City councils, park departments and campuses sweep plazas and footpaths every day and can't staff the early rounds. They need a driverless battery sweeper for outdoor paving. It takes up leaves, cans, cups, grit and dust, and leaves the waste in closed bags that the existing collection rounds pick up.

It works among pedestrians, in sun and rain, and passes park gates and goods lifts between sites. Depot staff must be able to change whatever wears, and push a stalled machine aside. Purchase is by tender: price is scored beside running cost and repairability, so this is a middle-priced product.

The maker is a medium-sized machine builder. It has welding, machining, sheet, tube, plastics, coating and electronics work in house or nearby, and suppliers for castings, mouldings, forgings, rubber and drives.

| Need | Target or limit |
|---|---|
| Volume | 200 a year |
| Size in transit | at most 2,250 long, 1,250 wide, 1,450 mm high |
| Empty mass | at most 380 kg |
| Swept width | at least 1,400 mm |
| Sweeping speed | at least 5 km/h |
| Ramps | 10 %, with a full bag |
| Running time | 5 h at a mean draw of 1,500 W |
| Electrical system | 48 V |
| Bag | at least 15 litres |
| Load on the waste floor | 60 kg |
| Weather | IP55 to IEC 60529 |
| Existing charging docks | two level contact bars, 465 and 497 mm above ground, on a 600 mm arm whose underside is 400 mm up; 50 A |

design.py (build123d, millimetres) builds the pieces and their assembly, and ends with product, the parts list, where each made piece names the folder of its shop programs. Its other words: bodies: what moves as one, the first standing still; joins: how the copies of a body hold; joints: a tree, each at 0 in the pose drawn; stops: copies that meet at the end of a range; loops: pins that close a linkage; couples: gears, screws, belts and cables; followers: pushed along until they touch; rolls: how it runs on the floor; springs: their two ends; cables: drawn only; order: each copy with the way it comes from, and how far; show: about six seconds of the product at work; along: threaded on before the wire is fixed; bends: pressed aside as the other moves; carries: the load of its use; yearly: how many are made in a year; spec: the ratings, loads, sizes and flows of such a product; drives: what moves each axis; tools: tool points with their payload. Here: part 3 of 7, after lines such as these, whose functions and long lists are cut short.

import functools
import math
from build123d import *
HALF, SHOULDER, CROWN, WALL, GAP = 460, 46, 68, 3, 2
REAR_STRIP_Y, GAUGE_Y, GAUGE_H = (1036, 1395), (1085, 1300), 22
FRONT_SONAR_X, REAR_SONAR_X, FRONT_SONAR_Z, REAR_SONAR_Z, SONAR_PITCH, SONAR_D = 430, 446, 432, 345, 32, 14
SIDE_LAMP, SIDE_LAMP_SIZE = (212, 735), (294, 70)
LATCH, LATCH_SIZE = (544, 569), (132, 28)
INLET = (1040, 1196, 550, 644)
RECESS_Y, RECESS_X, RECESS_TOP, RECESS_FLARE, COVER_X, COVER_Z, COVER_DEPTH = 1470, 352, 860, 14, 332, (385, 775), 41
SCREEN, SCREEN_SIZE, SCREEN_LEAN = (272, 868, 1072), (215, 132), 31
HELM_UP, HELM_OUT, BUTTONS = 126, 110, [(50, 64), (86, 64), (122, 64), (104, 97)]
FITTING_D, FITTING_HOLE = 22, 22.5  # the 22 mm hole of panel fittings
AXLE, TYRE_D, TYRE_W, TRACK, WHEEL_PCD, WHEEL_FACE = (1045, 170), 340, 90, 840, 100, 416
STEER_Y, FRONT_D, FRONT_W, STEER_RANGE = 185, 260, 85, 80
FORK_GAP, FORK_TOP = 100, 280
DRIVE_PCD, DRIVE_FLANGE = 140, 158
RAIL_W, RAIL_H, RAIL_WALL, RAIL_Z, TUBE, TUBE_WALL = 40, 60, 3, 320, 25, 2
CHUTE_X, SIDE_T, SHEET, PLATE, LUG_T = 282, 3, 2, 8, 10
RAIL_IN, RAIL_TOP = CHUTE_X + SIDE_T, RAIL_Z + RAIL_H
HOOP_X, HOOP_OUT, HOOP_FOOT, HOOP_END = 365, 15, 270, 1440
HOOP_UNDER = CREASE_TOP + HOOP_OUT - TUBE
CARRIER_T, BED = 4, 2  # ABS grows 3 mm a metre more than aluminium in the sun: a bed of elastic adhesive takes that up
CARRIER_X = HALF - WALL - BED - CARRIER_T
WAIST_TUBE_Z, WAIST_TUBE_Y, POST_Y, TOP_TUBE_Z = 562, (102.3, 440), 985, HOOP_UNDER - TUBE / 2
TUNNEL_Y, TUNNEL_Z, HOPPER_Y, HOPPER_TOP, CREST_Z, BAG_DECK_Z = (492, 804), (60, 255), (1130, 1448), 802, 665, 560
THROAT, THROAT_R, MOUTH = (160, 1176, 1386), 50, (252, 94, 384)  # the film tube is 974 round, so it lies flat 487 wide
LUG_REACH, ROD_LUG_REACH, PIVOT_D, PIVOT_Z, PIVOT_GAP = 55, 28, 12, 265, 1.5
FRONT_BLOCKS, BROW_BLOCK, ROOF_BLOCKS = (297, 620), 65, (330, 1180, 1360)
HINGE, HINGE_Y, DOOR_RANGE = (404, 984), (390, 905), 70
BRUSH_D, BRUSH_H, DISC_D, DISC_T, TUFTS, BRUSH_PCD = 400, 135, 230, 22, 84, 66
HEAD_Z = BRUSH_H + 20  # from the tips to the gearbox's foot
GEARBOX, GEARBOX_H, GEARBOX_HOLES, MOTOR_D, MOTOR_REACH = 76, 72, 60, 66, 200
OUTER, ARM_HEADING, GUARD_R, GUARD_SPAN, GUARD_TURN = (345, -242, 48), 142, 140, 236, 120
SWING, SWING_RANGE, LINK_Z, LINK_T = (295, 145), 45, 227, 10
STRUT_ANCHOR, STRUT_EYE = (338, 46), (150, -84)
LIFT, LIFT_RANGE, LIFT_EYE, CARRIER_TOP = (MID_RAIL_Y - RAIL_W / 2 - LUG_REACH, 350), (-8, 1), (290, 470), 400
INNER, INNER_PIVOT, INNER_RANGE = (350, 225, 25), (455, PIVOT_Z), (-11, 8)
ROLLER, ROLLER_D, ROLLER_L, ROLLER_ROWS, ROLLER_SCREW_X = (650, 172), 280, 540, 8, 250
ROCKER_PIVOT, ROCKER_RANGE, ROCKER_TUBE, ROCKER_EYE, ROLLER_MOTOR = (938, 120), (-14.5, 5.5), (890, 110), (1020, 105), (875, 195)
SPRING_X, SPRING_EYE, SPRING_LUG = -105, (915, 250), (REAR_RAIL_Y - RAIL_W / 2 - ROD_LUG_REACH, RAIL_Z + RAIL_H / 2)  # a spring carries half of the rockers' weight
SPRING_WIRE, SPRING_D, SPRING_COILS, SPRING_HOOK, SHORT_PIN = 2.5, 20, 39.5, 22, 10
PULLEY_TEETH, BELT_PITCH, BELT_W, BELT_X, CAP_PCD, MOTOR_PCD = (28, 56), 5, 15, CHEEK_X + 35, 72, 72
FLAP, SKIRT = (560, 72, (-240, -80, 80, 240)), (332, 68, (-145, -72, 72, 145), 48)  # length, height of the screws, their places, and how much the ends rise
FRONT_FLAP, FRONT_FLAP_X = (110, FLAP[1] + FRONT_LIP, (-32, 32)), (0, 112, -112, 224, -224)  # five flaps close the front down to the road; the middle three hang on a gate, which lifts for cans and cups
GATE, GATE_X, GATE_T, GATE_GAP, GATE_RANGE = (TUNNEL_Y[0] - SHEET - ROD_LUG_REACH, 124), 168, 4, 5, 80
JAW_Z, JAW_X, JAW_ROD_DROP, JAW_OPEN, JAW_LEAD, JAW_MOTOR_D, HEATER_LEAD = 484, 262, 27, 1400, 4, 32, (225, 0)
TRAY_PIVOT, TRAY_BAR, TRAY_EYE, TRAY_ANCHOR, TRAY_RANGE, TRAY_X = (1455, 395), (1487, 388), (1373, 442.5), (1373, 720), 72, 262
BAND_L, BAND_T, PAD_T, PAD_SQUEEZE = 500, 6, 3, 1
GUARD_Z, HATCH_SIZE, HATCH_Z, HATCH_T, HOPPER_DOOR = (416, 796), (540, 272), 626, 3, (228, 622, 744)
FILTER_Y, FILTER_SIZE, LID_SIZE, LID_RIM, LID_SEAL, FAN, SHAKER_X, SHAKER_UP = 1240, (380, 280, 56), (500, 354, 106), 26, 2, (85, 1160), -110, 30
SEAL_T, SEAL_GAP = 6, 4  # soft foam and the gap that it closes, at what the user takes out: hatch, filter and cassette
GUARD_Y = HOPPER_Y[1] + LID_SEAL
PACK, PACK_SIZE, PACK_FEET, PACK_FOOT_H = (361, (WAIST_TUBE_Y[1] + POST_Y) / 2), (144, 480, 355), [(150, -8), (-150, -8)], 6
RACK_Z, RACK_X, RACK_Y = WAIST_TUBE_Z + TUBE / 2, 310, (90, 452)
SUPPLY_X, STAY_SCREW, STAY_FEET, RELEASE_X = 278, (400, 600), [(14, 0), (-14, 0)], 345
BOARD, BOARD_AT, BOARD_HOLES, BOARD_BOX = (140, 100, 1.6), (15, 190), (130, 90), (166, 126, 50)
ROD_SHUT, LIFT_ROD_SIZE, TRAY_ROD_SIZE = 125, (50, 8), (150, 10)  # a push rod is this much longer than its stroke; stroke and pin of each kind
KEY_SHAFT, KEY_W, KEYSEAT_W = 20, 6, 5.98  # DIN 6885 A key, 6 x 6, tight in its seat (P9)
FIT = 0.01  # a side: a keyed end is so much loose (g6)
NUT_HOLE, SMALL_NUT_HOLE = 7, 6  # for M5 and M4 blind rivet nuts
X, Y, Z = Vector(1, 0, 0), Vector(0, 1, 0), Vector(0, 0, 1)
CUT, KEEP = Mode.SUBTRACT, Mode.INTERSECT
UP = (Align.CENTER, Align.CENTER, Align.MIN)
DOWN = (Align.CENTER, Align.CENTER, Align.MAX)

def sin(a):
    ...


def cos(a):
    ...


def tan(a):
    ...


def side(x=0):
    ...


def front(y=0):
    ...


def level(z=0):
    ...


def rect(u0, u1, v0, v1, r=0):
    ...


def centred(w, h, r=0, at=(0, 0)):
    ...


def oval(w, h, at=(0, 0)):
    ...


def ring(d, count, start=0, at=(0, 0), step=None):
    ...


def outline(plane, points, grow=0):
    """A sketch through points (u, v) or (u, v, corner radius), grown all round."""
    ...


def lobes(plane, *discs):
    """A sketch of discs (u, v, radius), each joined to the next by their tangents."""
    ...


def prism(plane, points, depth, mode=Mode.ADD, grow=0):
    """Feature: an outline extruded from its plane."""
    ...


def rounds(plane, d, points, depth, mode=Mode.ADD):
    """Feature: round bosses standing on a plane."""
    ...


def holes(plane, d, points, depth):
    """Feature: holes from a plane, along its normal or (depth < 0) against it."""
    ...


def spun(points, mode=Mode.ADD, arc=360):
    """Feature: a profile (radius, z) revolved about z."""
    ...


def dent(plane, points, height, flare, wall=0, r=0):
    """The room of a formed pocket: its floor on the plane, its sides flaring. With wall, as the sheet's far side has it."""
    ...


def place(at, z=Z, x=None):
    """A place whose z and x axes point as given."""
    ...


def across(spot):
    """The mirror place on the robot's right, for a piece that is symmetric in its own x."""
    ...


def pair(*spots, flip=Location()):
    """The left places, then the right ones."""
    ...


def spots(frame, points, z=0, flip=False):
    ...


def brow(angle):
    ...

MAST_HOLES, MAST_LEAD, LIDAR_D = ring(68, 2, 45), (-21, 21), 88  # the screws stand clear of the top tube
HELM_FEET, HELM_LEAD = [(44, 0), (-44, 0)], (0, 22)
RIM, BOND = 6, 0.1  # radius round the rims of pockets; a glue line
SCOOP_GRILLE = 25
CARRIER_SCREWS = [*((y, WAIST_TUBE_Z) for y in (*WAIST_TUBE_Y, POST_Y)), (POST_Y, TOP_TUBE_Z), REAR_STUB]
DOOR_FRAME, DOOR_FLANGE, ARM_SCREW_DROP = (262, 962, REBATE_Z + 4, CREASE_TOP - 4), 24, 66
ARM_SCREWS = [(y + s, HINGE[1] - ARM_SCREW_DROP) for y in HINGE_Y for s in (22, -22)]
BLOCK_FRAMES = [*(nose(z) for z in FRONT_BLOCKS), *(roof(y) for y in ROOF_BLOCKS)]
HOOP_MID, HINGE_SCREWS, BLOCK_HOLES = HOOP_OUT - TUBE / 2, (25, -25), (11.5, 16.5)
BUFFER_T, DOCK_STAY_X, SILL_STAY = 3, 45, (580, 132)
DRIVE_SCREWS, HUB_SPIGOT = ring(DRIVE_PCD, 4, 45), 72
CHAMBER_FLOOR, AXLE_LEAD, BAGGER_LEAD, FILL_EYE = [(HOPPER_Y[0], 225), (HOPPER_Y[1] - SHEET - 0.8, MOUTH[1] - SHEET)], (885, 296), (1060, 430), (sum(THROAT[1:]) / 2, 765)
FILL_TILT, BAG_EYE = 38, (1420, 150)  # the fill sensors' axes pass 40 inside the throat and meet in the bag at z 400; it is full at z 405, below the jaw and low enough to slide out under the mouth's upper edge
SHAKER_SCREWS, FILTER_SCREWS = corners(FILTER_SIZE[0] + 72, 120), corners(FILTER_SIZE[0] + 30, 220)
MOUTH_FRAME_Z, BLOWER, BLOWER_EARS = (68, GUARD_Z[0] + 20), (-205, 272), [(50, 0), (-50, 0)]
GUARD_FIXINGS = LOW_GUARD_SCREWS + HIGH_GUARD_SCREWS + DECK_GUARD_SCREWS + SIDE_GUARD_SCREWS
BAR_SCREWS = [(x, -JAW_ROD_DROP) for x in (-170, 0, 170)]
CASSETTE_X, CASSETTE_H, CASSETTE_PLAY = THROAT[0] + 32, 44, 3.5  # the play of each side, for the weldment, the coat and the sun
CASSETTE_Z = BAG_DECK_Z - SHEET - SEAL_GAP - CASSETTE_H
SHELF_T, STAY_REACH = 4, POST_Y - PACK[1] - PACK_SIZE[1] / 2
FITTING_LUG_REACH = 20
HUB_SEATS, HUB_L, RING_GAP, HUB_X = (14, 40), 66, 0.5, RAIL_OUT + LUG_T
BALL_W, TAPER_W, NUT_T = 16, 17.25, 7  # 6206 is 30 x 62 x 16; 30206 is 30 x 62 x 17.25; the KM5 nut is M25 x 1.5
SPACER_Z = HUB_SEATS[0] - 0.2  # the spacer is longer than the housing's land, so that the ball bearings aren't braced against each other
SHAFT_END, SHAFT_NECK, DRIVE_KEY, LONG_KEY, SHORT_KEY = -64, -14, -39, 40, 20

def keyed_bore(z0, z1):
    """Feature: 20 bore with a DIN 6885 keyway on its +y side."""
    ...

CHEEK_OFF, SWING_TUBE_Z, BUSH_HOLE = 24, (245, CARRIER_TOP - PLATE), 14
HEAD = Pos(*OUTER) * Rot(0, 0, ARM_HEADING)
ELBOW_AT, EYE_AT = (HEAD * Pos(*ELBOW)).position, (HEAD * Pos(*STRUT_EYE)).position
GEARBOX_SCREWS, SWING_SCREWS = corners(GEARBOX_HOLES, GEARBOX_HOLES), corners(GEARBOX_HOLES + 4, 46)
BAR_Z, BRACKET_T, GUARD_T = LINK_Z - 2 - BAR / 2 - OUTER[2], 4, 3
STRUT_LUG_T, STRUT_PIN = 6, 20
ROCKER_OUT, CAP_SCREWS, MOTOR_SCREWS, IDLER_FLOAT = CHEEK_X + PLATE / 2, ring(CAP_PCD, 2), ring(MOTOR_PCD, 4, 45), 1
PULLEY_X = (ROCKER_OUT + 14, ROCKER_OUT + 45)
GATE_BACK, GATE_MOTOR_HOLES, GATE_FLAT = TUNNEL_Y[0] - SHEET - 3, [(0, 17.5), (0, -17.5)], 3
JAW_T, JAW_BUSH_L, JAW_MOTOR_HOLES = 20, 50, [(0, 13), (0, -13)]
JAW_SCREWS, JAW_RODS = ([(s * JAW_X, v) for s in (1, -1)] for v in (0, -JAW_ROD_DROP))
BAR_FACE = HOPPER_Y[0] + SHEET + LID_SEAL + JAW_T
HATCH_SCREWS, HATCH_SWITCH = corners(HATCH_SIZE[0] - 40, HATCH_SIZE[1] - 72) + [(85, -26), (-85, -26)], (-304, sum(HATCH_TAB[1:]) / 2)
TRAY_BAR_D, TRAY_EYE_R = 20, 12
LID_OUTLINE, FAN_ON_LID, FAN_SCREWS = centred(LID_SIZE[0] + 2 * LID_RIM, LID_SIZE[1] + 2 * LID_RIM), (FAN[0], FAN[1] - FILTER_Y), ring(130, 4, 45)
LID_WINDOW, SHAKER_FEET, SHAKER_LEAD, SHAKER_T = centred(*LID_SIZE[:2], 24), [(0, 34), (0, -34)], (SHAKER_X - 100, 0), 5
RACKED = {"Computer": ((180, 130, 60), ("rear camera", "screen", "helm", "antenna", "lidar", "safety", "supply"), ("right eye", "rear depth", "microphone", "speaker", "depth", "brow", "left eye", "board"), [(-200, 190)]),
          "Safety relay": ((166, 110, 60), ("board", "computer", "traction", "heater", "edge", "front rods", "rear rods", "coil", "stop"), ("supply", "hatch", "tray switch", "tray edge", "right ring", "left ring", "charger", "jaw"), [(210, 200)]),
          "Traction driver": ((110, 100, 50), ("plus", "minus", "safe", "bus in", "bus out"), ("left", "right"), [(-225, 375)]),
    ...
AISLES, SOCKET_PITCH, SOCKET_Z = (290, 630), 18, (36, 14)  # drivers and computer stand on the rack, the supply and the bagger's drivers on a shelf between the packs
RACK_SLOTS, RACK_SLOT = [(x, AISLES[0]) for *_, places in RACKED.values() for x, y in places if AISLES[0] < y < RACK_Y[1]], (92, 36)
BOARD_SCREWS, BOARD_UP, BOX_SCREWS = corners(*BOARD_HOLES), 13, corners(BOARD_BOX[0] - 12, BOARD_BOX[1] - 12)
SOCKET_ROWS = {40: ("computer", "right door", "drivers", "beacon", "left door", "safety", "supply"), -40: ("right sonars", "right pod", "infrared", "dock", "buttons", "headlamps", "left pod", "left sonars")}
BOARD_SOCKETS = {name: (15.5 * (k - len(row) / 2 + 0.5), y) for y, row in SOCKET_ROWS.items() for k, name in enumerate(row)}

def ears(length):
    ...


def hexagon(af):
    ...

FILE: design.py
@functools.cache
def make_shoulder_screw(d, shoulder):
    """ISO 7379; z = 0 is the shoulder's seat."""
    head, height, thread = {8: (13, 5.5, 11), 10: (16, 7, 13), 12: (18, 9, 16)}[d]
    with BuildPart() as part:
        spun([(0, -thread), (d / 2 - 1, -thread), (d / 2 - 1, 0), (d / 2 - 0.02, 0), (d / 2 - 0.02, shoulder), (head / 2, shoulder), (head / 2, shoulder + height), (0, shoulder + height)])
        prism(level(shoulder + height), hexagon(d / 2), -height / 2, CUT)
    return part.part


@functools.cache
def make_nut(d, af, height):
    with BuildPart() as part:
        prism(Plane.XY, hexagon(af), height)
        holes(Plane.XY, d, [(0, 0)], height)
    return part.part


@functools.cache
def make_slotted_nut():
    """KM5."""
    with BuildPart() as part:
        spun(rect(12.5, 19, 0, NUT_T))
        with PolarLocations(19, 4):
            Box(4, 5, NUT_T, align=UP, mode=CUT)
    return part.part


@functools.cache
def make_ring(bore, outside, z0, z1):
    """Washers, spacers, plain bushes, seals and bearing rings."""
    with BuildPart() as part:
        spun(rect(bore / 2, outside / 2, z0, z1))
    return part.part


@functools.cache
def make_flanged_bush(bore, outside, length, flange, thick):
    """z = 0 is the face of what it is pressed into."""
    with BuildPart() as part:
        spun([(bore / 2 + 0.03, -length), (outside / 2 - 0.3, -length), (outside / 2 + 2 * FIT, 0.5 - length), (outside / 2 + 2 * FIT, 0), (flange / 2, 0), (flange / 2, thick), (bore / 2 + 0.03, thick)])
    return part.part


@functools.cache
def make_taper_cup():
    with BuildPart() as part:
        spun([(24, 0), (31, 0), (31, 14), (27.5, 14)])
    return part.part


@functools.cache
def make_taper_cone():
    with BuildPart() as part:
        spun([(15, 1.25), (24.25, 1.25), (27.45, 14), (21, 15), (21, TAPER_W), (15, TAPER_W)])
    return part.part


@functools.cache
def make_key(length):
    with BuildPart() as part:
        with BuildSketch(front(KEY_SHAFT / 2 - 3.5)):
            SlotOverall(length, KEY_W, rotation=90)
        extrude(amount=-KEY_W)
    return part.part


@functools.cache
def make_tube_insert():
    with BuildPart() as part:
        prism(Plane.XY, centred(TUBE - 2 * TUBE_WALL, TUBE - 2 * TUBE_WALL, 1), -10)
        holes(Plane.XY, 5, [(0, 0)], -10)
    return part.part


@functools.cache
def make_set_screw(d, length):
    """ISO 4026."""
    with BuildPart() as part:
        spun([(0, -length), (d / 2 - 0.6, -length), (d / 2, 0.6 - length), (d / 2, 0), (0, 0)])
        prism(Plane.XY, hexagon(d / 2), -3, CUT)
    return part.part


def make_edge_trim():
    """Lines a slot of the rack; z = 0 is the sheet's face."""
    length, width = RACK_SLOT
    with BuildPart() as part:
        prism(Plane.XY, oval(length + 6, width + 6), 1.5)
        prism(Plane.XY, oval(length + 4 * FIT, width + 4 * FIT), -SHEET - 2)
        prism(level(1.5), oval(length - 3, width - 3), -SHEET - 4, CUT)
    return part.part


def make_rivet_nut(d, hole):
    """Knurled, with its head flush in the sheet."""
    with BuildPart() as part:
        spun([(d / 2, -10), (hole / 2 - 0.4, -10), (hole / 2 + 2 * FIT, -9), (hole / 2 + 2 * FIT, 0), (d / 2 + 0.3, 0), (d / 2 + 0.3, -4), (d / 2, -4)])
    return part.part


BLOCK_SHOULDER, BLOCK_WASHER_T, BLOCK_THREAD = TUBE_WALL + 1.2, 1.5, 9


def make_block_screw():
    """Its shoulder seats on the insert at z = 0, so that tightening doesn't pull at the plastic. The hoop slides under a rubber washer, which is squeezed by a fifth."""
    top = BLOCK_SHOULDER + 3.3
    with BuildPart() as part:
        spun([(0, -BLOCK_THREAD), (3, -BLOCK_THREAD), (3, 0), (4, 0), (4, BLOCK_SHOULDER), (8, BLOCK_SHOULDER), (8, BLOCK_SHOULDER + 1.5), (4, top), (0, top)])
        prism(level(top), hexagon(4), -2.5, CUT)
    return part.part


THUMB_SHOULDER = SEAL_GAP + HATCH_T


def make_thumb_screw():
    """z = 0 is the shoulder's seat."""
    with BuildPart() as part:
        spun([(0, -12), (2.5, -12), (2.5, 0), (4, 0), (4, THUMB_SHOULDER), (10, THUMB_SHOULDER), (10, THUMB_SHOULDER + 12, 2), (0, THUMB_SHOULDER + 12)])
        with Locations((0, 0, THUMB_SHOULDER + 2)), PolarLocations(10.5, 12):
            Cylinder(1.5, 10, align=UP, mode=CUT)
    return part.part


MAGNET_D, CUP_FLOOR = 25, 3


def make_magnet_cup():
    """Takes an ISO 10642 M5; its rim locates the magnet."""
    r = MAGNET_D / 2 + 0.5
    with BuildPart() as part:
        spun([(2.75, 0), (r + 2, 0), (r + 2, CUP_FLOOR + 3), (r + 1, CUP_FLOOR + 3), (r, CUP_FLOOR + 2), (r, CUP_FLOOR), (5.6, CUP_FLOOR), (2.75, CUP_FLOOR - 2.85)])
    return part.part


def make_magnet():
    with BuildPart() as part:
        spun(rect(0, MAGNET_D / 2, CUP_FLOOR, COVER_DEPTH - WALL))
    return part.part


COVER_SPACER_L = RECESS_Y - WALL - GUARD_Y - SIDE_T


def make_cover_spacer():
    with BuildPart() as part:
        spun([(2.5, -2), (NUT_HOLE / 2 - 0.1, -2), (NUT_HOLE / 2 - 0.1, 0), (7, 0), (7, COVER_SPACER_L), (2.5, COVER_SPACER_L)])
    return part.part


def make_rubber_mount():
    with BuildPart() as part:
        spun([(0, -10), (2.5, -10), (2.5, 0), (10, 0), (10, SHAKER_UP), (2.5, SHAKER_UP), (2.5, SHAKER_UP - 8), (0, SHAKER_UP - 8)])
    return part.part


def make_edge_buffer():
    """z = 0 is the face that it bears on."""
    with BuildPart() as part:
        prism(front(20), rect(-4, 4, -11, 0, 2), 40)
        prism(front(20), rect(-SIDE_T / 2, SIDE_T / 2, -11, -BUFFER_T), 40, CUT)
    return part.part


def make_wheel_cap():
    with BuildPart() as part:
        spun([(19.5, 5), (22, 5), (22, 13), (17, 18), (0, 18), (0, 16), (16, 16), (19.5, 12.5)])
        prism(level(18), hexagon(22), 9)
    return part.part


@functools.cache
def make_tyre():
    """z = 0 is the axle's flange."""
    r, a, b = TYRE_D / 2, (TRACK - TYRE_W) / 2 - WHEEL_FACE, (TRACK + TYRE_W) / 2 - WHEEL_FACE
    with BuildPart() as part:
        spun([(97, a + 7), (105, a + 7), (116, a, 10), (r, a + 3, 16), (r, b - 3, 16), (116, b, 10), (105, b - 7), (97, b - 7)])
        for radius in (128, 146):  # rings on the outer wall
            spun(rect(radius, radius + 2, b - 3, b + 1), CUT)
        for z in (a, b):
            with Locations((0, 0, z)), PolarLocations(r, 30, 90 + 6 * (z == a)):
                Box(22, 9, 60, mode=CUT)
    return part.part


@functools.cache
def make_rim():
    a, b = (TRACK - TYRE_W) / 2 - WHEEL_FACE + 7, (TRACK + TYRE_W) / 2 - WHEEL_FACE - 7
    with BuildPart() as part:
        spun([(20.2, 0), (70, 0), (90, 8), (92, 8), (92, a - 4), (104, a - 4), (104, a), (97, a), (97, b), (104, b), (104, b + 4), (91, b + 4, 3), (87, 14, 4), (68, 5), (20.2, 5)])
        holes(Plane.XY, 11, ring(WHEEL_PCD, 5, 90), 5)
    return part.part


def make_front_wheel():
    r, w = FRONT_D / 2, FRONT_W / 2
    with BuildPart() as part:
        spun([(12.6, -w), (32, -w), (36, -8), (80, -8), (86, -w), (r, 2 - w, 18), (r, w - 2, 18), (86, w), (80, 8), (36, 8), (32, w), (12.6, w)])
    return part.part


def make_front_wheel_sleeve():
    w, end = FRONT_W / 2 + 0.2, FORK_GAP / 2
    with BuildPart() as part:
        spun([(8.2, -end), (16, -end), (16, -w), (12.5, -w), (12.5, w), (16, w), (16, end), (8.2, end)])
    return part.part


def output_room(z0, z1):
    holes(level(z0), 34.2, [(0, 0)], z1 - z0)


@functools.cache
def make_hollow_output(z0, z1):
    with BuildPart() as part:
        spun(rect(9, 17, z0, z1))
        keyed_bore(z0, z1)
    return part.part


DRIVE_OUTPUT = (SHAFT_END - 4, SHAFT_NECK)


@functools.cache
def make_traction_gearmotor():
    """Planetary gear, motor, spring brake and encoder in line. Its pilot centres it in the hub's bore."""
    pilot, end = 31 - FIT, SPACER_Z - BALL_W - RING_GAP
    with BuildPart() as part:
        spun([(0, -295), (26, -295), (28, -278), (42, -278), (42, -238), (48, -235), (48, -112), (55, -110), (55, -26), (DRIVE_FLANGE / 2, -26), (DRIVE_FLANGE / 2, -LUG_T), (pilot, -LUG_T), (pilot, end - 0.5), (pilot - 0.5, end), (24, end), (24, DRIVE_OUTPUT[1]), (0, DRIVE_OUTPUT[1])])
        prism(front(40), centred(44, 56, 6, (0, -180)), -26)
        output_room(*DRIVE_OUTPUT)
        holes(level(-LUG_T), 8, DRIVE_SCREWS, -14)
    return part.part


def angle_drive(size, height, motor, reach):
    """Feature: a right-angle gearbox standing on z = 0, with its motor along +x."""
    plane = side(size / 2).shift_origin((size / 2, 0, height / 2))
    prism(side(-size / 2), [(5 - size / 2, 0), (size / 2 - 5, 0), (size / 2, 5), (size / 2, height, 5), (-size / 2, height, 5), (-size / 2, 5)], size)
    prism(plane, centred(height - 2, height - 2, 6), 36)
    rounds(plane, motor, [(0, 0)], reach - size / 2 - 14)
    rounds(plane, motor - 6, [(0, 0)], reach - size / 2)


def make_steering_gearmotor():
    with BuildPart() as part:
        angle_drive(104, 84, 76, 230)
        rounds(Plane.XY, DRIVE_FLANGE, [(0, 0)], 14)
        holes(Plane.XY, 48, [(0, 0)], -LUG_T - DRIVE_OUTPUT[1])
        output_room(0, -LUG_T - DRIVE_OUTPUT[0])
        holes(Plane.XY, 8, DRIVE_SCREWS, 14)
    return part.part


@functools.cache
def make_swing_gearmotor():
    with BuildPart() as part:
        angle_drive(GEARBOX, GEARBOX_H, MOTOR_D, MOTOR_REACH)
        output_room(0, GEARBOX_H)
        holes(Plane.XY, 6.6, SWING_SCREWS, GEARBOX_H)
    return part.part


@functools.cache
def make_disc_gearmotor():
    with BuildPart() as part:
        angle_drive(GEARBOX, GEARBOX_H, MOTOR_D, MOTOR_REACH)
        rounds(level(GEARBOX_H), 56, [(0, 0)], 5)
        holes(level(GEARBOX_H + 5), 36, [(0, 0)], -1.5)
        prism(level(GEARBOX_H - 2), rect(GEARBOX / 2 + 2, GEARBOX / 2 + 34, -20, 20, 3), 12)  # terminal box
        holes(Plane.XY, 25.2, [(0, 0)], 50)
        holes(Plane.XY, 6, GEARBOX_SCREWS, 12)
    return part.part


@functools.cache
def make_keyed_output(inside, shoulder, end):
    """A gearmotor's 20 shaft with its key and an M8 centre hole, pointing to -z."""
    with BuildPart() as part:
        spun([(0, end), (10, end), (10, shoulder), (12.5, shoulder), (12.5, inside), (0, inside)])
        prism(level(end + 2), rect(-KEY_W / 2, KEY_W / 2, 8, KEY_SHAFT / 2 + 2.5), shoulder - end - 5)
        holes(level(end), 8, [(0, 0)], 20)
    return part.part


def make_roller_gearmotor():
    with BuildPart() as part:
        spun([(12.6, -4), (20, -4), (20, 0), (45, 0), (45, 70), (43, 72), (43, 225), (36, 240), (0, 240), (0, 40), (12.6, 40)])
        holes(Plane.XY, 6, MOTOR_SCREWS, 14)
    return part.part


def make_gate_gearmotor():
    with BuildPart() as part:
        spun([(6.1, 0), (21, 0), (21, 40), (16, 40), (16, 84, 3), (0, 84), (0, 20), (6.1, 20)])
        holes(Plane.XY, 4, GATE_MOTOR_HOLES, 8)
    return part.part


GATE_SHOULDER = -GATE_T - GATE_GAP
GATE_NECK = GATE_SHOULDER - GATE_T + 0.5


def make_gate_shaft():
    """8 across with a flat, then M6."""
    with BuildPart() as part:
        spun([(0, GATE_NECK - 10), (3, GATE_NECK - 10), (3, GATE_NECK), (4, GATE_NECK), (4, GATE_SHOULDER), (6, GATE_SHOULDER), (6, 19.8), (0, 19.8)])
        prism(level(GATE_SHOULDER), rect(-5, 5, GATE_FLAT, 5), GATE_NECK - GATE_SHOULDER, CUT)
    return part.part


BELT_T, PULLEY_R = 2.2, [n * BELT_PITCH / math.tau - 0.57 for n in PULLEY_TEETH]


def make_pulley(radius):
    a, b = BELT_X - BELT_W / 2 - 1, BELT_X + BELT_W / 2 + 1
    with BuildPart() as part:
        spun([(9, PULLEY_X[0]), (14, PULLEY_X[0]), (14, a - 1.5), (radius + 3, a - 1.5), (radius + 3, a), (radius, a), (radius, b), (radius + 3, b), (radius + 3, b + 1.5), (18, b + 1.5), (18, PULLEY_X[1]), (9, PULLEY_X[1])])
        keyed_bore(*PULLEY_X)
    return part.part


def make_belt():
    plane = side(BELT_X - BELT_W / 2)
    with BuildPart() as part:
        for grow, mode in ((BELT_T, Mode.ADD), (0, CUT)):
            extrude(lobes(plane, (*ROLLER_MOTOR, PULLEY_R[0] + grow), (*ROLLER, PULLEY_R[1] + grow)), BELT_W, dir=X, mode=mode)
    return part.part


SPRING_L = math.dist(SPRING_EYE, SPRING_LUG)
SPRING_FREE = (SPRING_COILS + 1) * SPRING_WIRE + 2 * SPRING_HOOK  # inside its hooks; 39 less than with the roller up, 52 less than at work


def make_rocker_spring():
    """Hooked over two 8 mm pins, at z = 0 and SPRING_L."""
    r, crown = (SPRING_D - SPRING_WIRE) / 2, 4 + SPRING_WIRE / 2
    start = SPRING_HOOK + SPRING_WIRE - crown
    with BuildPart() as part:
        with BuildLine() as wire:
            coil = Helix((SPRING_L - 2 * start) / SPRING_COILS, SPRING_L - 2 * start, r, (0, 0, start))
            for end, way in ((0, -1), (1, 1)):
                z = end * SPRING_L + way * (crown - r)
                Spline(coil @ end, (0, -r, z), tangents=(coil % end * way, Z * way))
                ThreePointArc((0, -r, z), (0, 0, z + way * r), (0, r, z))
        path = wire.wire()
        sweep(Face(Wire.make_circle(SPRING_WIRE / 2, Plane(path @ 0, z_dir=path % 0))), path)
    return part.part


ROLLER_CORE, ROLLER_SEAT = 90, 32

def make_roller_brush():
    """One of two half shells. Each comes off from below by two screws, with the robot on ramps; shaft, bearings and belt stay."""
    half, screws = ROLLER_L / 2, [(0, s * ROLLER_SCREW_X) for s in (1, -1)]
    with BuildPart() as part:
        spun([(12.5, -half), (ROLLER_CORE / 2, -half), (ROLLER_CORE / 2, half), (12.5, half), (12.5, half - 50), (39, half - 50), (39, 50 - half), (12.5, 50 - half)])
        prism(front(0.5), centred(2 * ROLLER_CORE, 2 * ROLLER_L), ROLLER_CORE, CUT)
        for k in range(ROLLER_ROWS // 2):
            prism(level(4 - half).rotated((0, 0, 360 * (k + 0.5) / ROLLER_ROWS)), [(44, -3), (ROLLER_D / 2 - 0.3, -8), (ROLLER_D / 2 - 0.3, 8), (44, 3)], ROLLER_L - 8)
        holes(front(0), 6.6, screws, -ROLLER_D)
        holes(front(ROLLER_SEAT), 18, screws, -ROLLER_D)
    return part.part


@functools.cache
def make_disc_brush():
    """z = 0 is its top."""
    r, tip, pitch = DISC_D / 2, BRUSH_D / 2, math.tau / TUFTS
    with BuildPart() as tuft:
        prism(front(10), [(r - 26, -DISC_T), (tip - 32, -BRUSH_H), (tip - 0.3, -BRUSH_H), (r - 4, -DISC_T)], 20)
        prism(side(), [(s * share * pitch * radius / 2, z) for s, share, radius, z in ((-1, 0.9, r - 26, -DISC_T), (-1, 0.86, tip - 32, -BRUSH_H), (1, 0.86, tip - 32, -BRUSH_H), (1, 0.9, r - 26, -DISC_T))], tip, KEEP)
    with BuildPart() as part:
        spun([(19.2, 0), (r, 0, 6), (r, -DISC_T), (60, -DISC_T), (56, -18), (19.2, -18)])
        holes(Plane.XY, 6.6, ring(BRUSH_PCD, 3, 90), -DISC_T)
        with PolarLocations(0, TUFTS):
            add(tuft.part)
    return part.part


@functools.cache
def make_guard_ring():
    """A safety edge with moulded-in M4 nuts; z = 0 is the guard's underside."""
    with BuildPart() as part:
        spun([(GUARD_R - 22, 0), (GUARD_R - 22, -14), (GUARD_R + 3, -14, 7), (GUARD_R + 3, GUARD_T + 1, 6), (GUARD_R - 5.5, GUARD_T + 1), (GUARD_R - 5.5, 0)])
        prism(level(-20).rotated((0, 0, 90)), rect(-200, (GUARD_R - 6) * cos(GUARD_SPAN / 2), -200, 200), 40, CUT)
        holes(Plane.XY, 4, RING_NUTS, -9)
    return part.part


RING_NUTS, ROD_EYE_W = ring(2 * GUARD_R - 28, 5, -10, step=50), 19.6


def rod_eye(way, root, pin, slot=0):
    """Feature: a forked eye at the origin, whose root lies along z on that side; a slot runs the other way."""
    r = pin / 2 + 5
    prism(side(-ROD_EYE_W / 2), [(-r, -(r + slot) * way, r - 0.5), (r, -(r + slot) * way, r - 0.5), (r, root * way), (-r, root * way)], ROD_EYE_W)
    prism(side(-PLATE / 2 - 0.2), rect(-r - 1, r + 1, (-r - slot - 1) * way, (root - 4) * way), PLATE + 0.4, CUT)
    holes(side(-10), pin + 0.1, [(0, 0)], 20)
    if slot:
        extrude(lobes(side(-10), (0, 0, pin / 2 + 0.05), (0, -slot * way, pin / 2 + 0.05)), 20, dir=X, mode=CUT)


@functools.cache
def make_push_rod_case(stroke, pin):
    with BuildPart() as part:
        rod_eye(1, 22, pin)
        prism(level(21), rect(-20, 20, -18, 56, 14), 32)
        rounds(level(53), 32, [(0, 0)], ROD_SHUT + stroke - 82)
        rounds(level(53), 36, [(0, 36)], 72)
        holes(level(53), 19.2, [(0, 0)], ROD_SHUT + stroke)
    return part.part


@functools.cache
def make_push_rod_ram(stroke, pin, slot=0):
    with BuildPart() as part:
        rod_eye(-1, 27, pin, slot)
        rounds(level(-26), 19, [(0, 0)], 80 - ROD_SHUT - stroke)
    return part.part


STRUT_L = math.dist((EYE_AT.X, EYE_AT.Y), STRUT_ANCHOR)


def strut_eye():
    rounds(level(0.4), 16, [(0, 0)], STRUT_PIN - 0.8)


@functools.cache
def make_strut_tube():
    plane = front(0).shift_origin((0, 0, STRUT_PIN / 2))
    with BuildPart() as part:
        strut_eye()
        rounds(plane, 12, [(0, 0)], -16)
        rounds(plane.offset(-15), 30, [(0, 0)], -76)
        holes(plane.offset(-18), 8.1, [(0, 0)], -80)
        holes(Plane.XY, 8.1, [(0, 0)], STRUT_PIN)
    return part.part


@functools.cache
def make_strut_rod():
    with BuildPart() as part:
        strut_eye()
        rounds(front(0).shift_origin((0, 0, STRUT_PIN / 2)), 8, [(0, 0)], 84)
        holes(Plane.XY, 8.1, [(0, 0)], STRUT_PIN)
    return part.part


@functools.cache
def make_jaw_gearmotor():
    with BuildPart() as part:
        spun([(5.1, 0), (JAW_MOTOR_D / 2, 0), (JAW_MOTOR_D / 2, 108), (13, 112), (0, 112), (0, 20), (5.1, 20)])
        holes(Plane.XY, 4, JAW_MOTOR_HOLES, 8)
    return part.part


@functools.cache
def make_lead_screw():
    with BuildPart() as part:
        rounds(level(19.8), 10, [(0, 0)], BAR_FACE - JAW_T - JAW_OPEN - 60)
    return part.part


@functools.cache
def make_lead_nut():
    with BuildPart() as part:
        spun([(5.05, 0), (9.5, 0), (10 - FIT, 1), (10 - FIT, JAW_T), (13, JAW_T), (13, JAW_T + 5), (10, JAW_T + 5), (10, 30), (5.05, 30)])
    return part.part


def make_jaw_pad():
    with BuildPart() as part:
        prism(Plane.XY, centred(BAND_L, 30, 3), PAD_T)
    return part.part


def make_heater_band():
    with BuildPart() as part:
        prism(Plane.XY, rect(-BAND_L / 2, BAND_L / 2, -36, 15, 3), BAND_T / 2)
        prism(Plane.XY, centred(BAND_L, 30, 3), BAND_T)
        holes(Plane.XY, 5.5, BAR_SCREWS, BAND_T)
    return part.part


def make_blower():
    """z = 0 is its inlet; it blows downward."""
    with BuildPart() as part:
        spun([(17, 0), (40, 0, 3), (40, 34, 3), (20, 34), (20, 74, 3), (0, 74), (0, 28), (36, 28), (36, 4), (17, 4)])
        prism(level(3), rect(8, 36, -52, -20), 26)
        prism(level(5), rect(10, 34, -52, -10), 22, CUT)
        for u, _ in BLOWER_EARS:
            prism(Plane.XY, centred(26, 14, 4, (u * 0.9, 0)), 3)
        holes(Plane.XY, 4.5, BLOWER_EARS, 3)
    return part.part


SEAL_GROOVE, CASSETTE_PADS = 2, pair(place((CASSETTE_X, sum(HOPPER_Y) / 2, CASSETTE_Z + CASSETTE_H / 2), X))


def make_cassette():
    """Slides in on two rails, its tapered nose first; the film leaves it round the throat."""
    start, end = HOPPER_Y[0] + SHEET, GUARD_Y + SIDE_T + SEAL_GAP - SEAL_T
    half = [(CASSETTE_X - 8, start), (CASSETTE_X, start + 24), (CASSETTE_X, end)]
    with BuildPart() as part:
        prism(level(CASSETTE_Z), half + [(-x, y) for x, y in half[::-1]], CASSETTE_H)
        fillet(part.edges(), 3)
        prism(level(CASSETTE_Z), rect(-THROAT[0], THROAT[0], *THROAT[1:], THROAT_R), CASSETTE_H, CUT)
        prism(front(end), centred(100, 24, 8, (0, CASSETTE_Z + CASSETTE_H / 2)), 24, CUT)  # finger hold
        add([make_cassette_seal(), *(make_cassette_pad().moved(seat) for seat in CASSETTE_PADS)], mode=CUT)
    return part.part


def make_cassette_seal():
    """Stands in a groove and wipes the deck round the throat, so that the blower draws on the film."""
    opening = rect(-THROAT[0], THROAT[0], *THROAT[1:], THROAT_R)
    with BuildPart() as part:
        for grow, mode in ((16, Mode.ADD), (6, CUT)):
            prism(level(CASSETTE_Z + CASSETTE_H - SEAL_GROOVE), opening, SEAL_GROOVE + SEAL_T, mode, grow)
    return part.part


def make_cassette_pad():
    """One in each side keeps it in the middle of its play."""
    proud = CASSETTE_PLAY + 1.9
    with BuildPart() as part:
        prism(front(-10), [(-110, -SEAL_GROOVE), (110, -SEAL_GROOVE), (110, 0), (86, proud), (-86, proud), (-110, 0)], -20)
    return part.part


def make_filter():
    """Goes up through the ledge from below; z = 0 is the ledge's top. The pleats stand 3 above the frame, whose flange backs the seal all round."""
    (length, width, height), low = FILTER_SIZE, SHAKER_UP - FILTER_SIZE[2]
    with BuildPart() as part:
        prism(level(low), centred(length, width, 6), height - 3)
        prism(level(-SHEET - SEAL_GAP), centred(length + 50, width + 50, 10), SEAL_GAP - THUMB_SHOULDER)
        prism(level(low), centred(length - 12, width - 12), height, CUT)
        pleats = [(k * (length - 10) / 40 - length / 2 + 5, low + 2 + (k % 2) * (height - 8)) for k in range(41)]
        prism(front(width / 2 - 5), pleats + [(u, v + 6) for u, v in pleats[::-1]], width - 10)
        holes(level(-SHEET), 8.5, FILTER_SCREWS, -THUMB_SHOULDER)
    return part.part


def make_filter_seal():
    """The thumb screws' shoulders squeeze it by a third."""
    (length, width, _), flange = FILTER_SIZE, level(-SHEET - SEAL_GAP)
    with BuildPart() as part:
        prism(flange, centred(length + 50, width + 32, 10), SEAL_T)
        prism(flange, centred(length, width, 6), SEAL_T, CUT, 3)
        holes(flange, 8.5, FILTER_SCREWS, SEAL_T)
    return part.part


SHAKER_FOOT = 5


def make_shaker_motor():
    with BuildPart() as part:
        prism(Plane.XY, centred(50, 82, 6), SHAKER_FOOT)
        rounds(side(-48), 40, [(0, 22)], 96)
        holes(Plane.XY, 5.5, SHAKER_FEET, SHAKER_FOOT)
    return part.part


def make_fan_case():
    with BuildPart() as part:
        spun([(48, 0), (108, 0, 6), (108, 66, 6), (42, 66), (42, 116, 6), (0, 116), (0, 90), (6.1, 90), (6.1, 63), (105, 63), (105, 10), (48, 10)])
        prism(level(7), rect(48, 100, -135, -40), 56)
        prism(level(10), rect(51, 97, -136, -30), 50, CUT)
        for x in (60, 69, 79, 88):  # finger guard across the outlet
            prism(level(10), rect(x - 1, x + 1, -135, -132), 50)
        holes(level(10), 210, [(0, 0)], 53)
        holes(Plane.XY, 5, FAN_SCREWS, 9)
    return part.part


def make_impeller():
    with BuildPart() as part:
        spun([(0, 52), (92, 52), (92, 55), (6, 55), (6, 89.8), (0, 89.8)])
        with Locations((0, 0, 14)), PolarLocations(68, 10):
            Box(46, 2, 38, rotation=(0, 0, 35), align=UP)
    return part.part


PACK_POSTS, PACK_BUS_Z = [(-PACK_SIZE[1] / 2, y, 310) for y in (25, -25)], 260
PACK_SCREW = (PACK[0] - STAY_SCREW[0], STAY_SCREW[1] - RAIL_TOP - SHELF_T)


@functools.cache
def make_pack():
    """Sixteen prismatic cells in a case with two sunk handles."""
    width, length, height = PACK_SIZE
    with BuildPart() as part:
        prism(Plane.XY, centred(length, width, 5), height)
        with Locations(*PACK_FEET):
            Cone(6, 8, PACK_FOOT_H, align=DOWN)
        for s in (1, -1):
            prism(level(height), centred(110, 70, 10, (s * 150, 0)), -36, CUT)
            rounds(side(s * 150 - 56), 14, [(0, height - 8)], 112)
            holes(side(s * length / 2), 8, [PACK_SCREW], -s * 16)
            rounds(side(s * length / 2), 22, [p[1:] for p in PACK_POSTS], s * 12)
            rounds(side(s * length / 2), 14, [(0, PACK_BUS_Z)], s * 12)
    return part.part


PLUG_OUT, PLUG_DEPTH = 10, 4


def sockets(name):
    """Where each socket stands on a unit's face."""
    return {socket: (SOCKET_PITCH * (k - (len(row) - 1) / 2), z) for row, z in zip(RACKED[name][1:3], SOCKET_Z) for k, socket in enumerate(row)}


def make_racked(name):
    """A cased unit with two ears; its keyed sockets are on the +y side."""
    (length, width, height), points = RACKED[name][0], list(sockets(name).values())
    mouth = front(width / 2 + PLUG_OUT)
    with BuildPart() as part:
        prism(Plane.XY, centred(length + 24, 24, 4), 3)
        prism(Plane.XY, centred(length, width, 4), height)
        rounds(mouth, 15, points, PLUG_OUT)
        holes(mouth, 10, points, PLUG_DEPTH)
        holes(mouth, 3, [(u, v + 5) for u, v in points], PLUG_DEPTH)
        if name == "Main switch":
            rounds(level(height), 56, [(0, 0)], 8)
            prism(level(height + 8), centred(52, 12, 4), 16)
        elif "driver" in name or name in ("Computer", "Converter"):
            with Locations((0, 0, height)), GridLocations(10, 1, length // 10 - 1, 1):
                Box(5, width, 6, align=DOWN, mode=CUT)
        holes(Plane.XY, 4.5, ears(length), 3)
    return part.part


def make_board_box():
    length, width, height = BOARD_BOX
    with BuildPart() as part:
        prism(Plane.XY, centred(length + 24, 24, 4), 3)
        prism(Plane.XY, centred(length, width, 6), height)
        prism(level(3), centred(length - 6, width - 6, 3), height, CUT)
        rounds(Plane.XY, 10, BOX_SCREWS, height)
        rounds(Plane.XY, 7, BOARD_SCREWS, BOARD_UP)
        holes(level(height), 4, BOX_SCREWS, -12)
        holes(level(BOARD_UP), 3, BOARD_SCREWS, -7)
        holes(Plane.XY, 4.5, ears(length), 3)
    return part.part


def make_box_lid():
    """Its two split entry strips seal round the leads."""
    with BuildPart() as part:
        prism(Plane.XY, centred(*BOARD_BOX[:2], 6), 3)
        for y in SOCKET_ROWS:
            prism(Plane.XY, centred(BOARD[0] - 6, 18, 4, (0, y)), 12)
        holes(Plane.XY, 5.2, list(BOARD_SOCKETS.values()), 12)
        holes(Plane.XY, 4.5, BOX_SCREWS, 3)
    return part.part


@functools.cache
def make_hinge_fixed():
    """The origin is on the pin."""
    foot, low = HOOP_X + TUBE / 2 - HINGE[0], HOOP_UNDER - HINGE[1]
    with BuildPart() as part:
        prism(front(35), rect(foot, foot + 6, low, low + TUBE - 3), 70)
        extrude(lobes(front(10), (foot + 5, low + 12, 4), (0, 0, 6)), 20, dir=-Y)
        rounds(front(25), 6, [(0, 0)], 50)
        holes(side(foot), 5, [(y, low + TUBE / 2) for y in HINGE_SCREWS], 6)
    return part.part


@functools.cache
def make_hinge_moving():
    pad = CARRIER_X - HINGE[0]
    with BuildPart() as part:
        extrude(lobes(front(25), (0, 0, 6), (pad - 6, -46, 4)), 50, dir=-Y)
        prism(front(35), rect(pad - 6, pad, -78, -38), 70)
        holes(front(10.1), 30, [(0, 0)], 20.2)
        holes(front(25), 6.1, [(0, 0)], 50)
        holes(side(pad), 5, [(y - HINGE_Y[0], -ARM_SCREW_DROP) for y, _ in ARM_SCREWS[:2]], -6)
    return part.part


LATCH_THROW = 10


@functools.cache
def make_latch(hand):
    """Paddle in front, lock behind."""
    with BuildPart() as part:
        prism(level(2.5), centred(*LATCH_SIZE, 4), -22.5)
        prism(level(-WALL), rect(-78, 78, -LATCH_SIZE[1] / 2, 26, 3), -BED)
        prism(level(2.5), centred(LATCH_SIZE[0] - 10, LATCH_SIZE[1] - 7, 2), -4, CUT)
        prism(level(-1.5), centred(84, LATCH_SIZE[1] - 10, 2, (-16 * hand, 0)), 3.5)
        rounds(level(-1.5), 18, [(46 * hand, 0)], 4)
        prism(level(2.5), centred(2, 9, 0, (46 * hand, 0)), -3, CUT)
        prism(level(CARRIER_X - HALF - 0.2), rect(-15.1, 15.1, -15, LATCH_THROW - 4), -5.2, CUT)
    return part.part


@functools.cache
def make_latch_bolt():
    with BuildPart() as part:
        prism(level(CARRIER_X - HALF - 0.3), rect(-15, 15, -24, -4), -5)
    return part.part


def spigot():
    """Feature: the M22 x 1 neck that a panel fitting is fixed by."""
    Cylinder(FITTING_D / 2, 14, align=DOWN)


@functools.cache
def make_camera(d, height):
    with BuildPart() as part:
        spun([(0, 0), (d / 2, 0), (d / 2, height / 2), (d / 3, height, 2), (d / 5, height), (d / 6, height - 3), (0, height - 2)])
        spigot()
    return part.part


def make_rear_camera():
    """Hangs under the recess's lip, and looks back along its own -y."""
    with BuildPart() as part:
        prism(side(-16), [(16, 0), (-22, 0), (-22, 18, 4), (-4, 18, 6)], 32)
        rounds(front(-22), 13, [(0, 9)], 4)
        holes(front(-26), 9, [(0, 9)], -1.5)
        spigot()
    return part.part


def make_rear_depth_camera():
    """Hangs beside it, and looks 52 degrees below level: its field takes in the tray and the ground behind."""
    tilt = 24
    with BuildPart() as part:
        prism(side(-40), [(15, 0), (-15, 0), (-15, 4, 1), (15, 4 + 30 * tan(tilt), 3)], 80)
        prism(Plane(Pos(0, 0, 4 + 15 * tan(tilt)) * Rot(tilt, 0, 0)), oval(66, 14), -1.5, CUT)
        spigot()
    return part.part


def make_loudspeaker():
    """Its rim is bonded behind the grille, round the mesh."""
    seat = level(-WALL)
    with BuildPart() as part:
        prism(seat, centred(152, 36, 6, (0, SCOOP_GRILLE)), -34)
        prism(seat, centred(146, 30, 4, (0, SCOOP_GRILLE)), -5, CUT)
    return part.part


def make_microphone():
    with BuildPart() as part:
        prism(Plane.XY, oval(42, 26), 3)
        holes(level(3), 7, [(-11, 0), (0, 0), (11, 0)], -2)
        spigot()
    return part.part


def make_fill_sensor():
    """Its window looks down through the throat."""
    with BuildPart() as part:
        prism(side(-14), [(16, 0), (-18, 0), (-18 + 20 * tan(FILL_TILT), 20), (16, 20, 8)], 28)
        spigot()
    return part.part


@functools.cache
def make_sensor(length, width, height):
    """A flat sensor with a sunk window."""
    with BuildPart() as part:
        prism(Plane.XY, centred(length, width, 6), height)
        prism(level(height), centred(length - 14, width - 10, 3), -2, CUT)
        spigot()
    return part.part


@functools.cache
def make_eye():
    with BuildPart() as part:
        add(dent(level(15).rotated((0, 180, 0)), oval(88, 56), 15, 43))
        prism(level(15), oval(84, 26), -5, CUT)
        rounds(level(10), 16, [(24, 0), (-24, 0)], 3)
        spigot()
    return part.part


@functools.cache
def make_headlamp():
    with BuildPart() as part:
        spun([(0, 0), (46, 0), (47, 26), (42, 26), (42, 22), (39, 22), (24, 6), (0, 6)])
        rounds(level(6), 14, [(0, 0), *ring(32, 6)], 9)
        spigot()
    return part.part


@functools.cache
def make_headlamp_lens():
    with BuildPart() as part:
        spun([(0, 22), (42, 22), (42, 26), (24, 30, 60), (0, 30)])
    return part.part


def make_contact_block():
    with BuildPart() as part:
        prism(Plane.XY, centred(124, 56, 7), 3)
        spigot()
    return part.part


@functools.cache
def make_contact_bar():
    with BuildPart() as part:
        prism(front(7), [(-58, 3), (58, 3), (56, 11, 3), (-56, 11, 3)], 14)
    return part.part


@functools.cache
def make_collar(d, height):
    with BuildPart() as part:
        spun([(0, 0), (d / 2, 0), (d / 2, height, 1.5), (0, height)])
        spigot()
    return part.part


def make_beacon_dome():
    with BuildPart() as part:
        spun([(0, 6), (32, 6), (31, 42, 8), (0, 42)])
    return part.part


@functools.cache
def make_stop_head():
    with BuildPart() as part:
        spun([(0, 4), (10, 4), (10, 15), (16, 16), (16, 25, 4), (0, 26)])
    return part.part


def make_release_knob():
    """Pulled and turned, it holds a wheel's brake off by a Bowden cable, so that the robot can be pushed."""
    with BuildPart() as part:
        spun([(0, 0), (13, 0), (13, 5), (5, 5), (5, 20), (16, 24, 2), (16, 34, 4), (0, 35)])
        spigot()
    return part.part


def make_antenna():
    with BuildPart() as part:
        add(dent(level(26).rotated((0, 180, 0)), centred(72, 76, 10), 26, 22, r=5))
        for s in (1, -1):
            prism(Plane(place((s * 41.2, 0, 13), (s * cos(22), 0, sin(22)), Y)).offset(3), centred(50, 10, 3), -4.5, CUT)
        spigot()
    return part.part


@functools.cache
def make_sonar(d=SONAR_D):
    with BuildPart() as part:
        spun([(0, -14), (d / 2 - BOND, -14), (d / 2 - BOND, 0), (d / 2 + 1.5, 0), (d / 2 + 1, 1.5), (0, 1.5)])
    return part.part


@functools.cache
def make_side_lamp():
    with BuildPart() as part:
        prism(Plane.XY, oval(*SIDE_LAMP_SIZE), 1.5)
        prism(Plane.XY, oval(SIDE_LAMP_SIZE[0] - 13, SIDE_LAMP_SIZE[1] - 13), -12)
    return part.part


def make_gauge():
    """Twelve slanted segments."""
    length, half = GAUGE_Y[1] - GAUGE_Y[0], GAUGE_H / 2 - 3
    with BuildPart() as part:
        prism(Plane.XY, centred(length, GAUGE_H, 3), 2)
        for x in (16 * (k - 5.5) for k in range(12)):
            prism(level(2), [(x, -half), (x + 11, -half), (x, half), (x - 11, half)], -0.5, CUT)
    return part.part


def make_charge_inlet():
    with BuildPart() as part:
        prism(side(-HALF), rect(*INLET, 12), -1.5)
        prism(side(-HALF), rect(*INLET, 12), 34, grow=-5.5)
        prism(side(-HALF - 1.5), rect(INLET[0] + 9, INLET[0] + 30, INLET[2] + 10, INLET[3] - 10, 4), 14, CUT)  # finger hold at the flap's edge
        holes(side(-HALF - 1.5), 6, [(INLET[0] + 40, sum(INLET[2:]) / 2)], 8)  # keyhole
    return part.part


def make_screen_case():
    with BuildPart() as part:
        prism(Plane.XY, centred(*SCREEN_SIZE, 8), 9)
        prism(level(9), centred(*SCREEN_SIZE, 8), -2, CUT, -5)
    return part.part


def make_screen_glass():
    with BuildPart() as part:
        prism(level(9), centred(*SCREEN_SIZE, 8), -2, grow=-5)
    return part.part


def make_lidar():
    with BuildPart() as part:
        spun([(0, 0), (LIDAR_D / 2, 0), (LIDAR_D / 2, 14), (43, 14), (43, 58), (0, 58)])
        holes(Plane.XY, 6, MAST_HOLES, 12)
    return part.part


def make_lidar_cap():
    with BuildPart() as part:
        spun([(0, 58), (44, 58), (44, 73, 3), (0, 73)])
    return part.part


HELM_HUB = (56, 84)


def make_helm_sensor():
    """Its feet reach through the deck to the helm plate, so that the deck isn't clamped."""
    with BuildPart() as part:
        spun([(0, 0), (34, 0), (34, 44, 6), (16, 48), (16, HELM_HUB[0] - 4), (12.6, HELM_HUB[0] - 4), (12.6, 20), (0, 20)])
        prism(Plane.XY, oval(2 * HELM_FEET[0][0] + 24, 30), 5)
        rounds(Plane.XY, 12, HELM_FEET, -WALL)
        holes(level(5), 6.6, HELM_FEET, -5 - WALL)
    return part.part


def make_steering_wheel():
    """Flat on top and hollow below, on three flat spokes; its rim clears the roof by 25 at any angle."""
    side_r, top, grip = 107, 98, 10
    half = [(52, -102, 20), (side_r + 6, -38, 70), (side_r + 2, 42, 80), (54, top, 45)]
    rim = outline(level(HELM_OUT), [(0, -80, 70), *half, *((-u, v, r) for u, v, r in half[::-1])]).wire()
    with BuildPart() as part:
        sweep(Face(Wire.make_circle(grip, Plane(rim @ 0, z_dir=rim % 0))), rim)
        rounds(level(HELM_HUB[0]), 64, [(0, 0)], HELM_HUB[1] - HELM_HUB[0])
        for a, reach in ((0, side_r + 3), (90, top), (180, side_r + 3)):
            prism(Plane.XZ.rotated((0, 0, a)).offset(-14), [(22, HELM_HUB[1] - 6), (reach, HELM_OUT - 3), (reach, HELM_OUT + 3), (32, HELM_HUB[1]), (22, HELM_HUB[1])], 28)
        holes(level(HELM_HUB[1]), 5, ring(46, 6), -2)
        keyed_bore(*HELM_HUB)
    return part.part


# ---- Where the joints and the copies stand

ORIGIN, TURN, OVER = Location(), Rot(0, 0, 180), Rot(0, 180, 0)  # TURN and OVER make the right hand of a piece that is symmetric in y or z
HUB, STEERING, FRONT_AXLE = place((HUB_X, *AXLE), X), place((0, STEER_Y, RAIL_TOP), -Z), place((0, STEER_Y, FRONT_D / 2), X)
HUBS, WHEEL = [*pair(HUB), STEERING], HUB * Pos(0, 0, WHEEL_FACE - HUB_X)
LUG_OUT = RAIL_IN + LUG_T
# Pivots, each on its lug's face with y toward the lug's root: the carrier's two, inner arm, rocker, tray
CARRIER_LUG = CHEEK_OFF - PLATE / 2 - PIVOT_GAP
PIVOTS = [place((SWING[0] + CARRIER_LUG, *LIFT), X, -Z), place((SWING[0] - CARRIER_LUG, *LIFT), -X, Z), place((LUG_OUT, *INNER_PIVOT), X), place((LUG_OUT, *ROCKER_PIVOT), X), place((LUG_OUT, *TRAY_PIVOT), X, Z)]
# The left pivots locate the three wide frames; on the right, a thinner lug and a longer shoulder take up +4.5 and -2.5 of welding error
FIXED_PIVOTS, FLOATING_PIVOTS = pair(*PIVOTS)[:-3], [across(p) * Pos(0, 0, PLATE - LUG_T) for p in PIVOTS[-3:]]
SWING_SHAFT, SWING_DRIVE = Pos(*SWING, LINK_Z), Pos(*SWING, CARRIER_TOP) * TURN
INNER_HEAD = Pos(*INNER) * Rot(0, 0, 90)
HEADS = pair(HEAD, INNER_HEAD, flip=TURN)
DISCS, DISC_DRIVES = [h * Pos(0, 0, BRUSH_H) for h in HEADS], [h * Pos(0, 0, HEAD_Z) for h in HEADS]
GUARD = HEAD * Pos(0, 0, HEAD_Z - BRACKET_T - GUARD_T / 2)
ELBOW_AXIS, STRUT_Z = Pos(ELBOW_AT.X, ELBOW_AT.Y), LINK_Z - STRUT_PIN
STRUT_WAY = Vector(*STRUT_ANCHOR) - Vector(EYE_AT.X, EYE_AT.Y)
STRUT = place((EYE_AT.X, EYE_AT.Y, STRUT_Z), Z, STRUT_WAY.cross(Z))
ROLLER_AXIS, ROLLER_DRIVE, MOTOR_AXIS = place((0, *ROLLER), X, Z), place((ROCKER_OUT - PLATE, *ROLLER_MOTOR), -X), place((0, *ROLLER_MOTOR), X)
CAP = place((ROCKER_OUT, *ROLLER), X)
ROLLER_OUTPUT = place((0, *ROLLER_MOTOR), -X, -Y)
JAW, SEAL_BAR, HATCH = place((0, JAW_OPEN, JAW_Z), -Y, X), place((0, BAR_FACE, JAW_Z), Y, -X), place((0, GUARD_Y + SIDE_T, HATCH_Z), Y, -X)
JAW_DRIVES, LEAD_NUTS = spots(SEAL_BAR, JAW_SCREWS[::-1], -JAW_T, True), spots(JAW, JAW_SCREWS, 0, True)
GUIDE_SEATS, GUARD_SEATS = [place((u, GUARD_Y, JAW_Z + v), Y) for u, v in JAW_RODS], [place((x, HOPPER_Y[1], z), Y) for x, z in GUARD_FIXINGS]
BAR_SEATS = spots(SEAL_BAR, BAR_SCREWS, -JAW_T - LID_SEAL)
BLOWER_SEAT, FILL_SEATS, BAG_SEATS = place((BLOWER[0], HOPPER_Y[0], BLOWER[1]), -Y, X), *(pair(place((CHUTE_X, *eye), -X, -Y)) for eye in (FILL_EYE, BAG_EYE))
LINER_SEAT = place((0, *CHAMBER_FLOOR[1]), X.cross(Vector(0, *CHAMBER_FLOOR[1]) - Vector(0, *CHAMBER_FLOOR[0]))) * Pos(0, 0, SHEET)
SWITCH_SEAT = place((HATCH_SWITCH[0], HATCH.position.Y, HATCH_SWITCH[1]), Y)
LEDGE = Pos(0, FILTER_Y, HOPPER_TOP)
LID, SHAKER = LEDGE * Pos(0, 0, LID_SEAL), LEDGE * Pos(0, 0, SHAKER_UP)
FAN_SEAT = LID * Pos(*FAN_ON_LID, LID_SIZE[2]) * TURN
SHELF, RACK, SUPPLY = place((*PACK, RAIL_TOP), Z, Y), Pos(0, 0, RACK_Z + SHEET), Pos(0, 0, RACK_Z)
STAYS = pair(Pos(STAY_SCREW[0], WAIST_TUBE_Y[1], RACK_Z), Pos(STAY_SCREW[0], POST_Y, RACK_Z) * TURN)
RELEASE_SEATS = pair(Pos(RELEASE_X, WAIST_TUBE_Y[1] - TUBE / 2 - FITTING_LUG_REACH, WAIST_TUBE_Z + 6))
TRAY_SWITCH_SEAT = place((-RAIL_IN - FITTING_LUG_REACH, TRAY_EYE[0], TRAY_EYE[1] + TRAY_EYE_R + 3 + SEAL_GAP), -Z, Y)
UNITS = {name: [(RACK if y < RACK_Y[1] else SUPPLY) * Pos(x, y) * (TURN if y > AISLES[y > RACK_Y[1]] else ORIGIN) for x, y in unit[3]] for name, unit in RACKED.items()}
BOARD_SEAT = RACK * Pos(*BOARD_AT)
REAR_FLAP = place((0, TUNNEL_Y[1] + SHEET, FLAP[1]), Y, -X)
FRONT_FLAPS = [place((x, GATE_BACK - GATE_T if abs(x) < GATE_X else TUNNEL_Y[0] - SHEET, FRONT_FLAP[1]), -Y) for x in FRONT_FLAP_X]
GATE_DRIVE, GATE_PIN = place((GATE_X + GATE_GAP + GATE_T, *GATE), X), place((-GATE_X - GATE_GAP, *GATE), X)
SKIRTS = pair(place((RAIL_IN, ROLLER[0], SKIRT[1]), X))
BLOCKS, BROW_SEAT = [f * Pos(HOOP_X, 0, HOOP_OUT) for f in BLOCK_FRAMES], brow(BROW_BLOCK) * Pos(HOOP_X, 0, HOOP_OUT)
HINGES, LATCH_SEAT = [Pos(HINGE[0], y, HINGE[1]) for y in HINGE_Y], place((HALF, *LATCH), X)
CARRIER_ENDS = [place((CARRIER_X, y, z), X) for y, z in CARRIER_SCREWS]
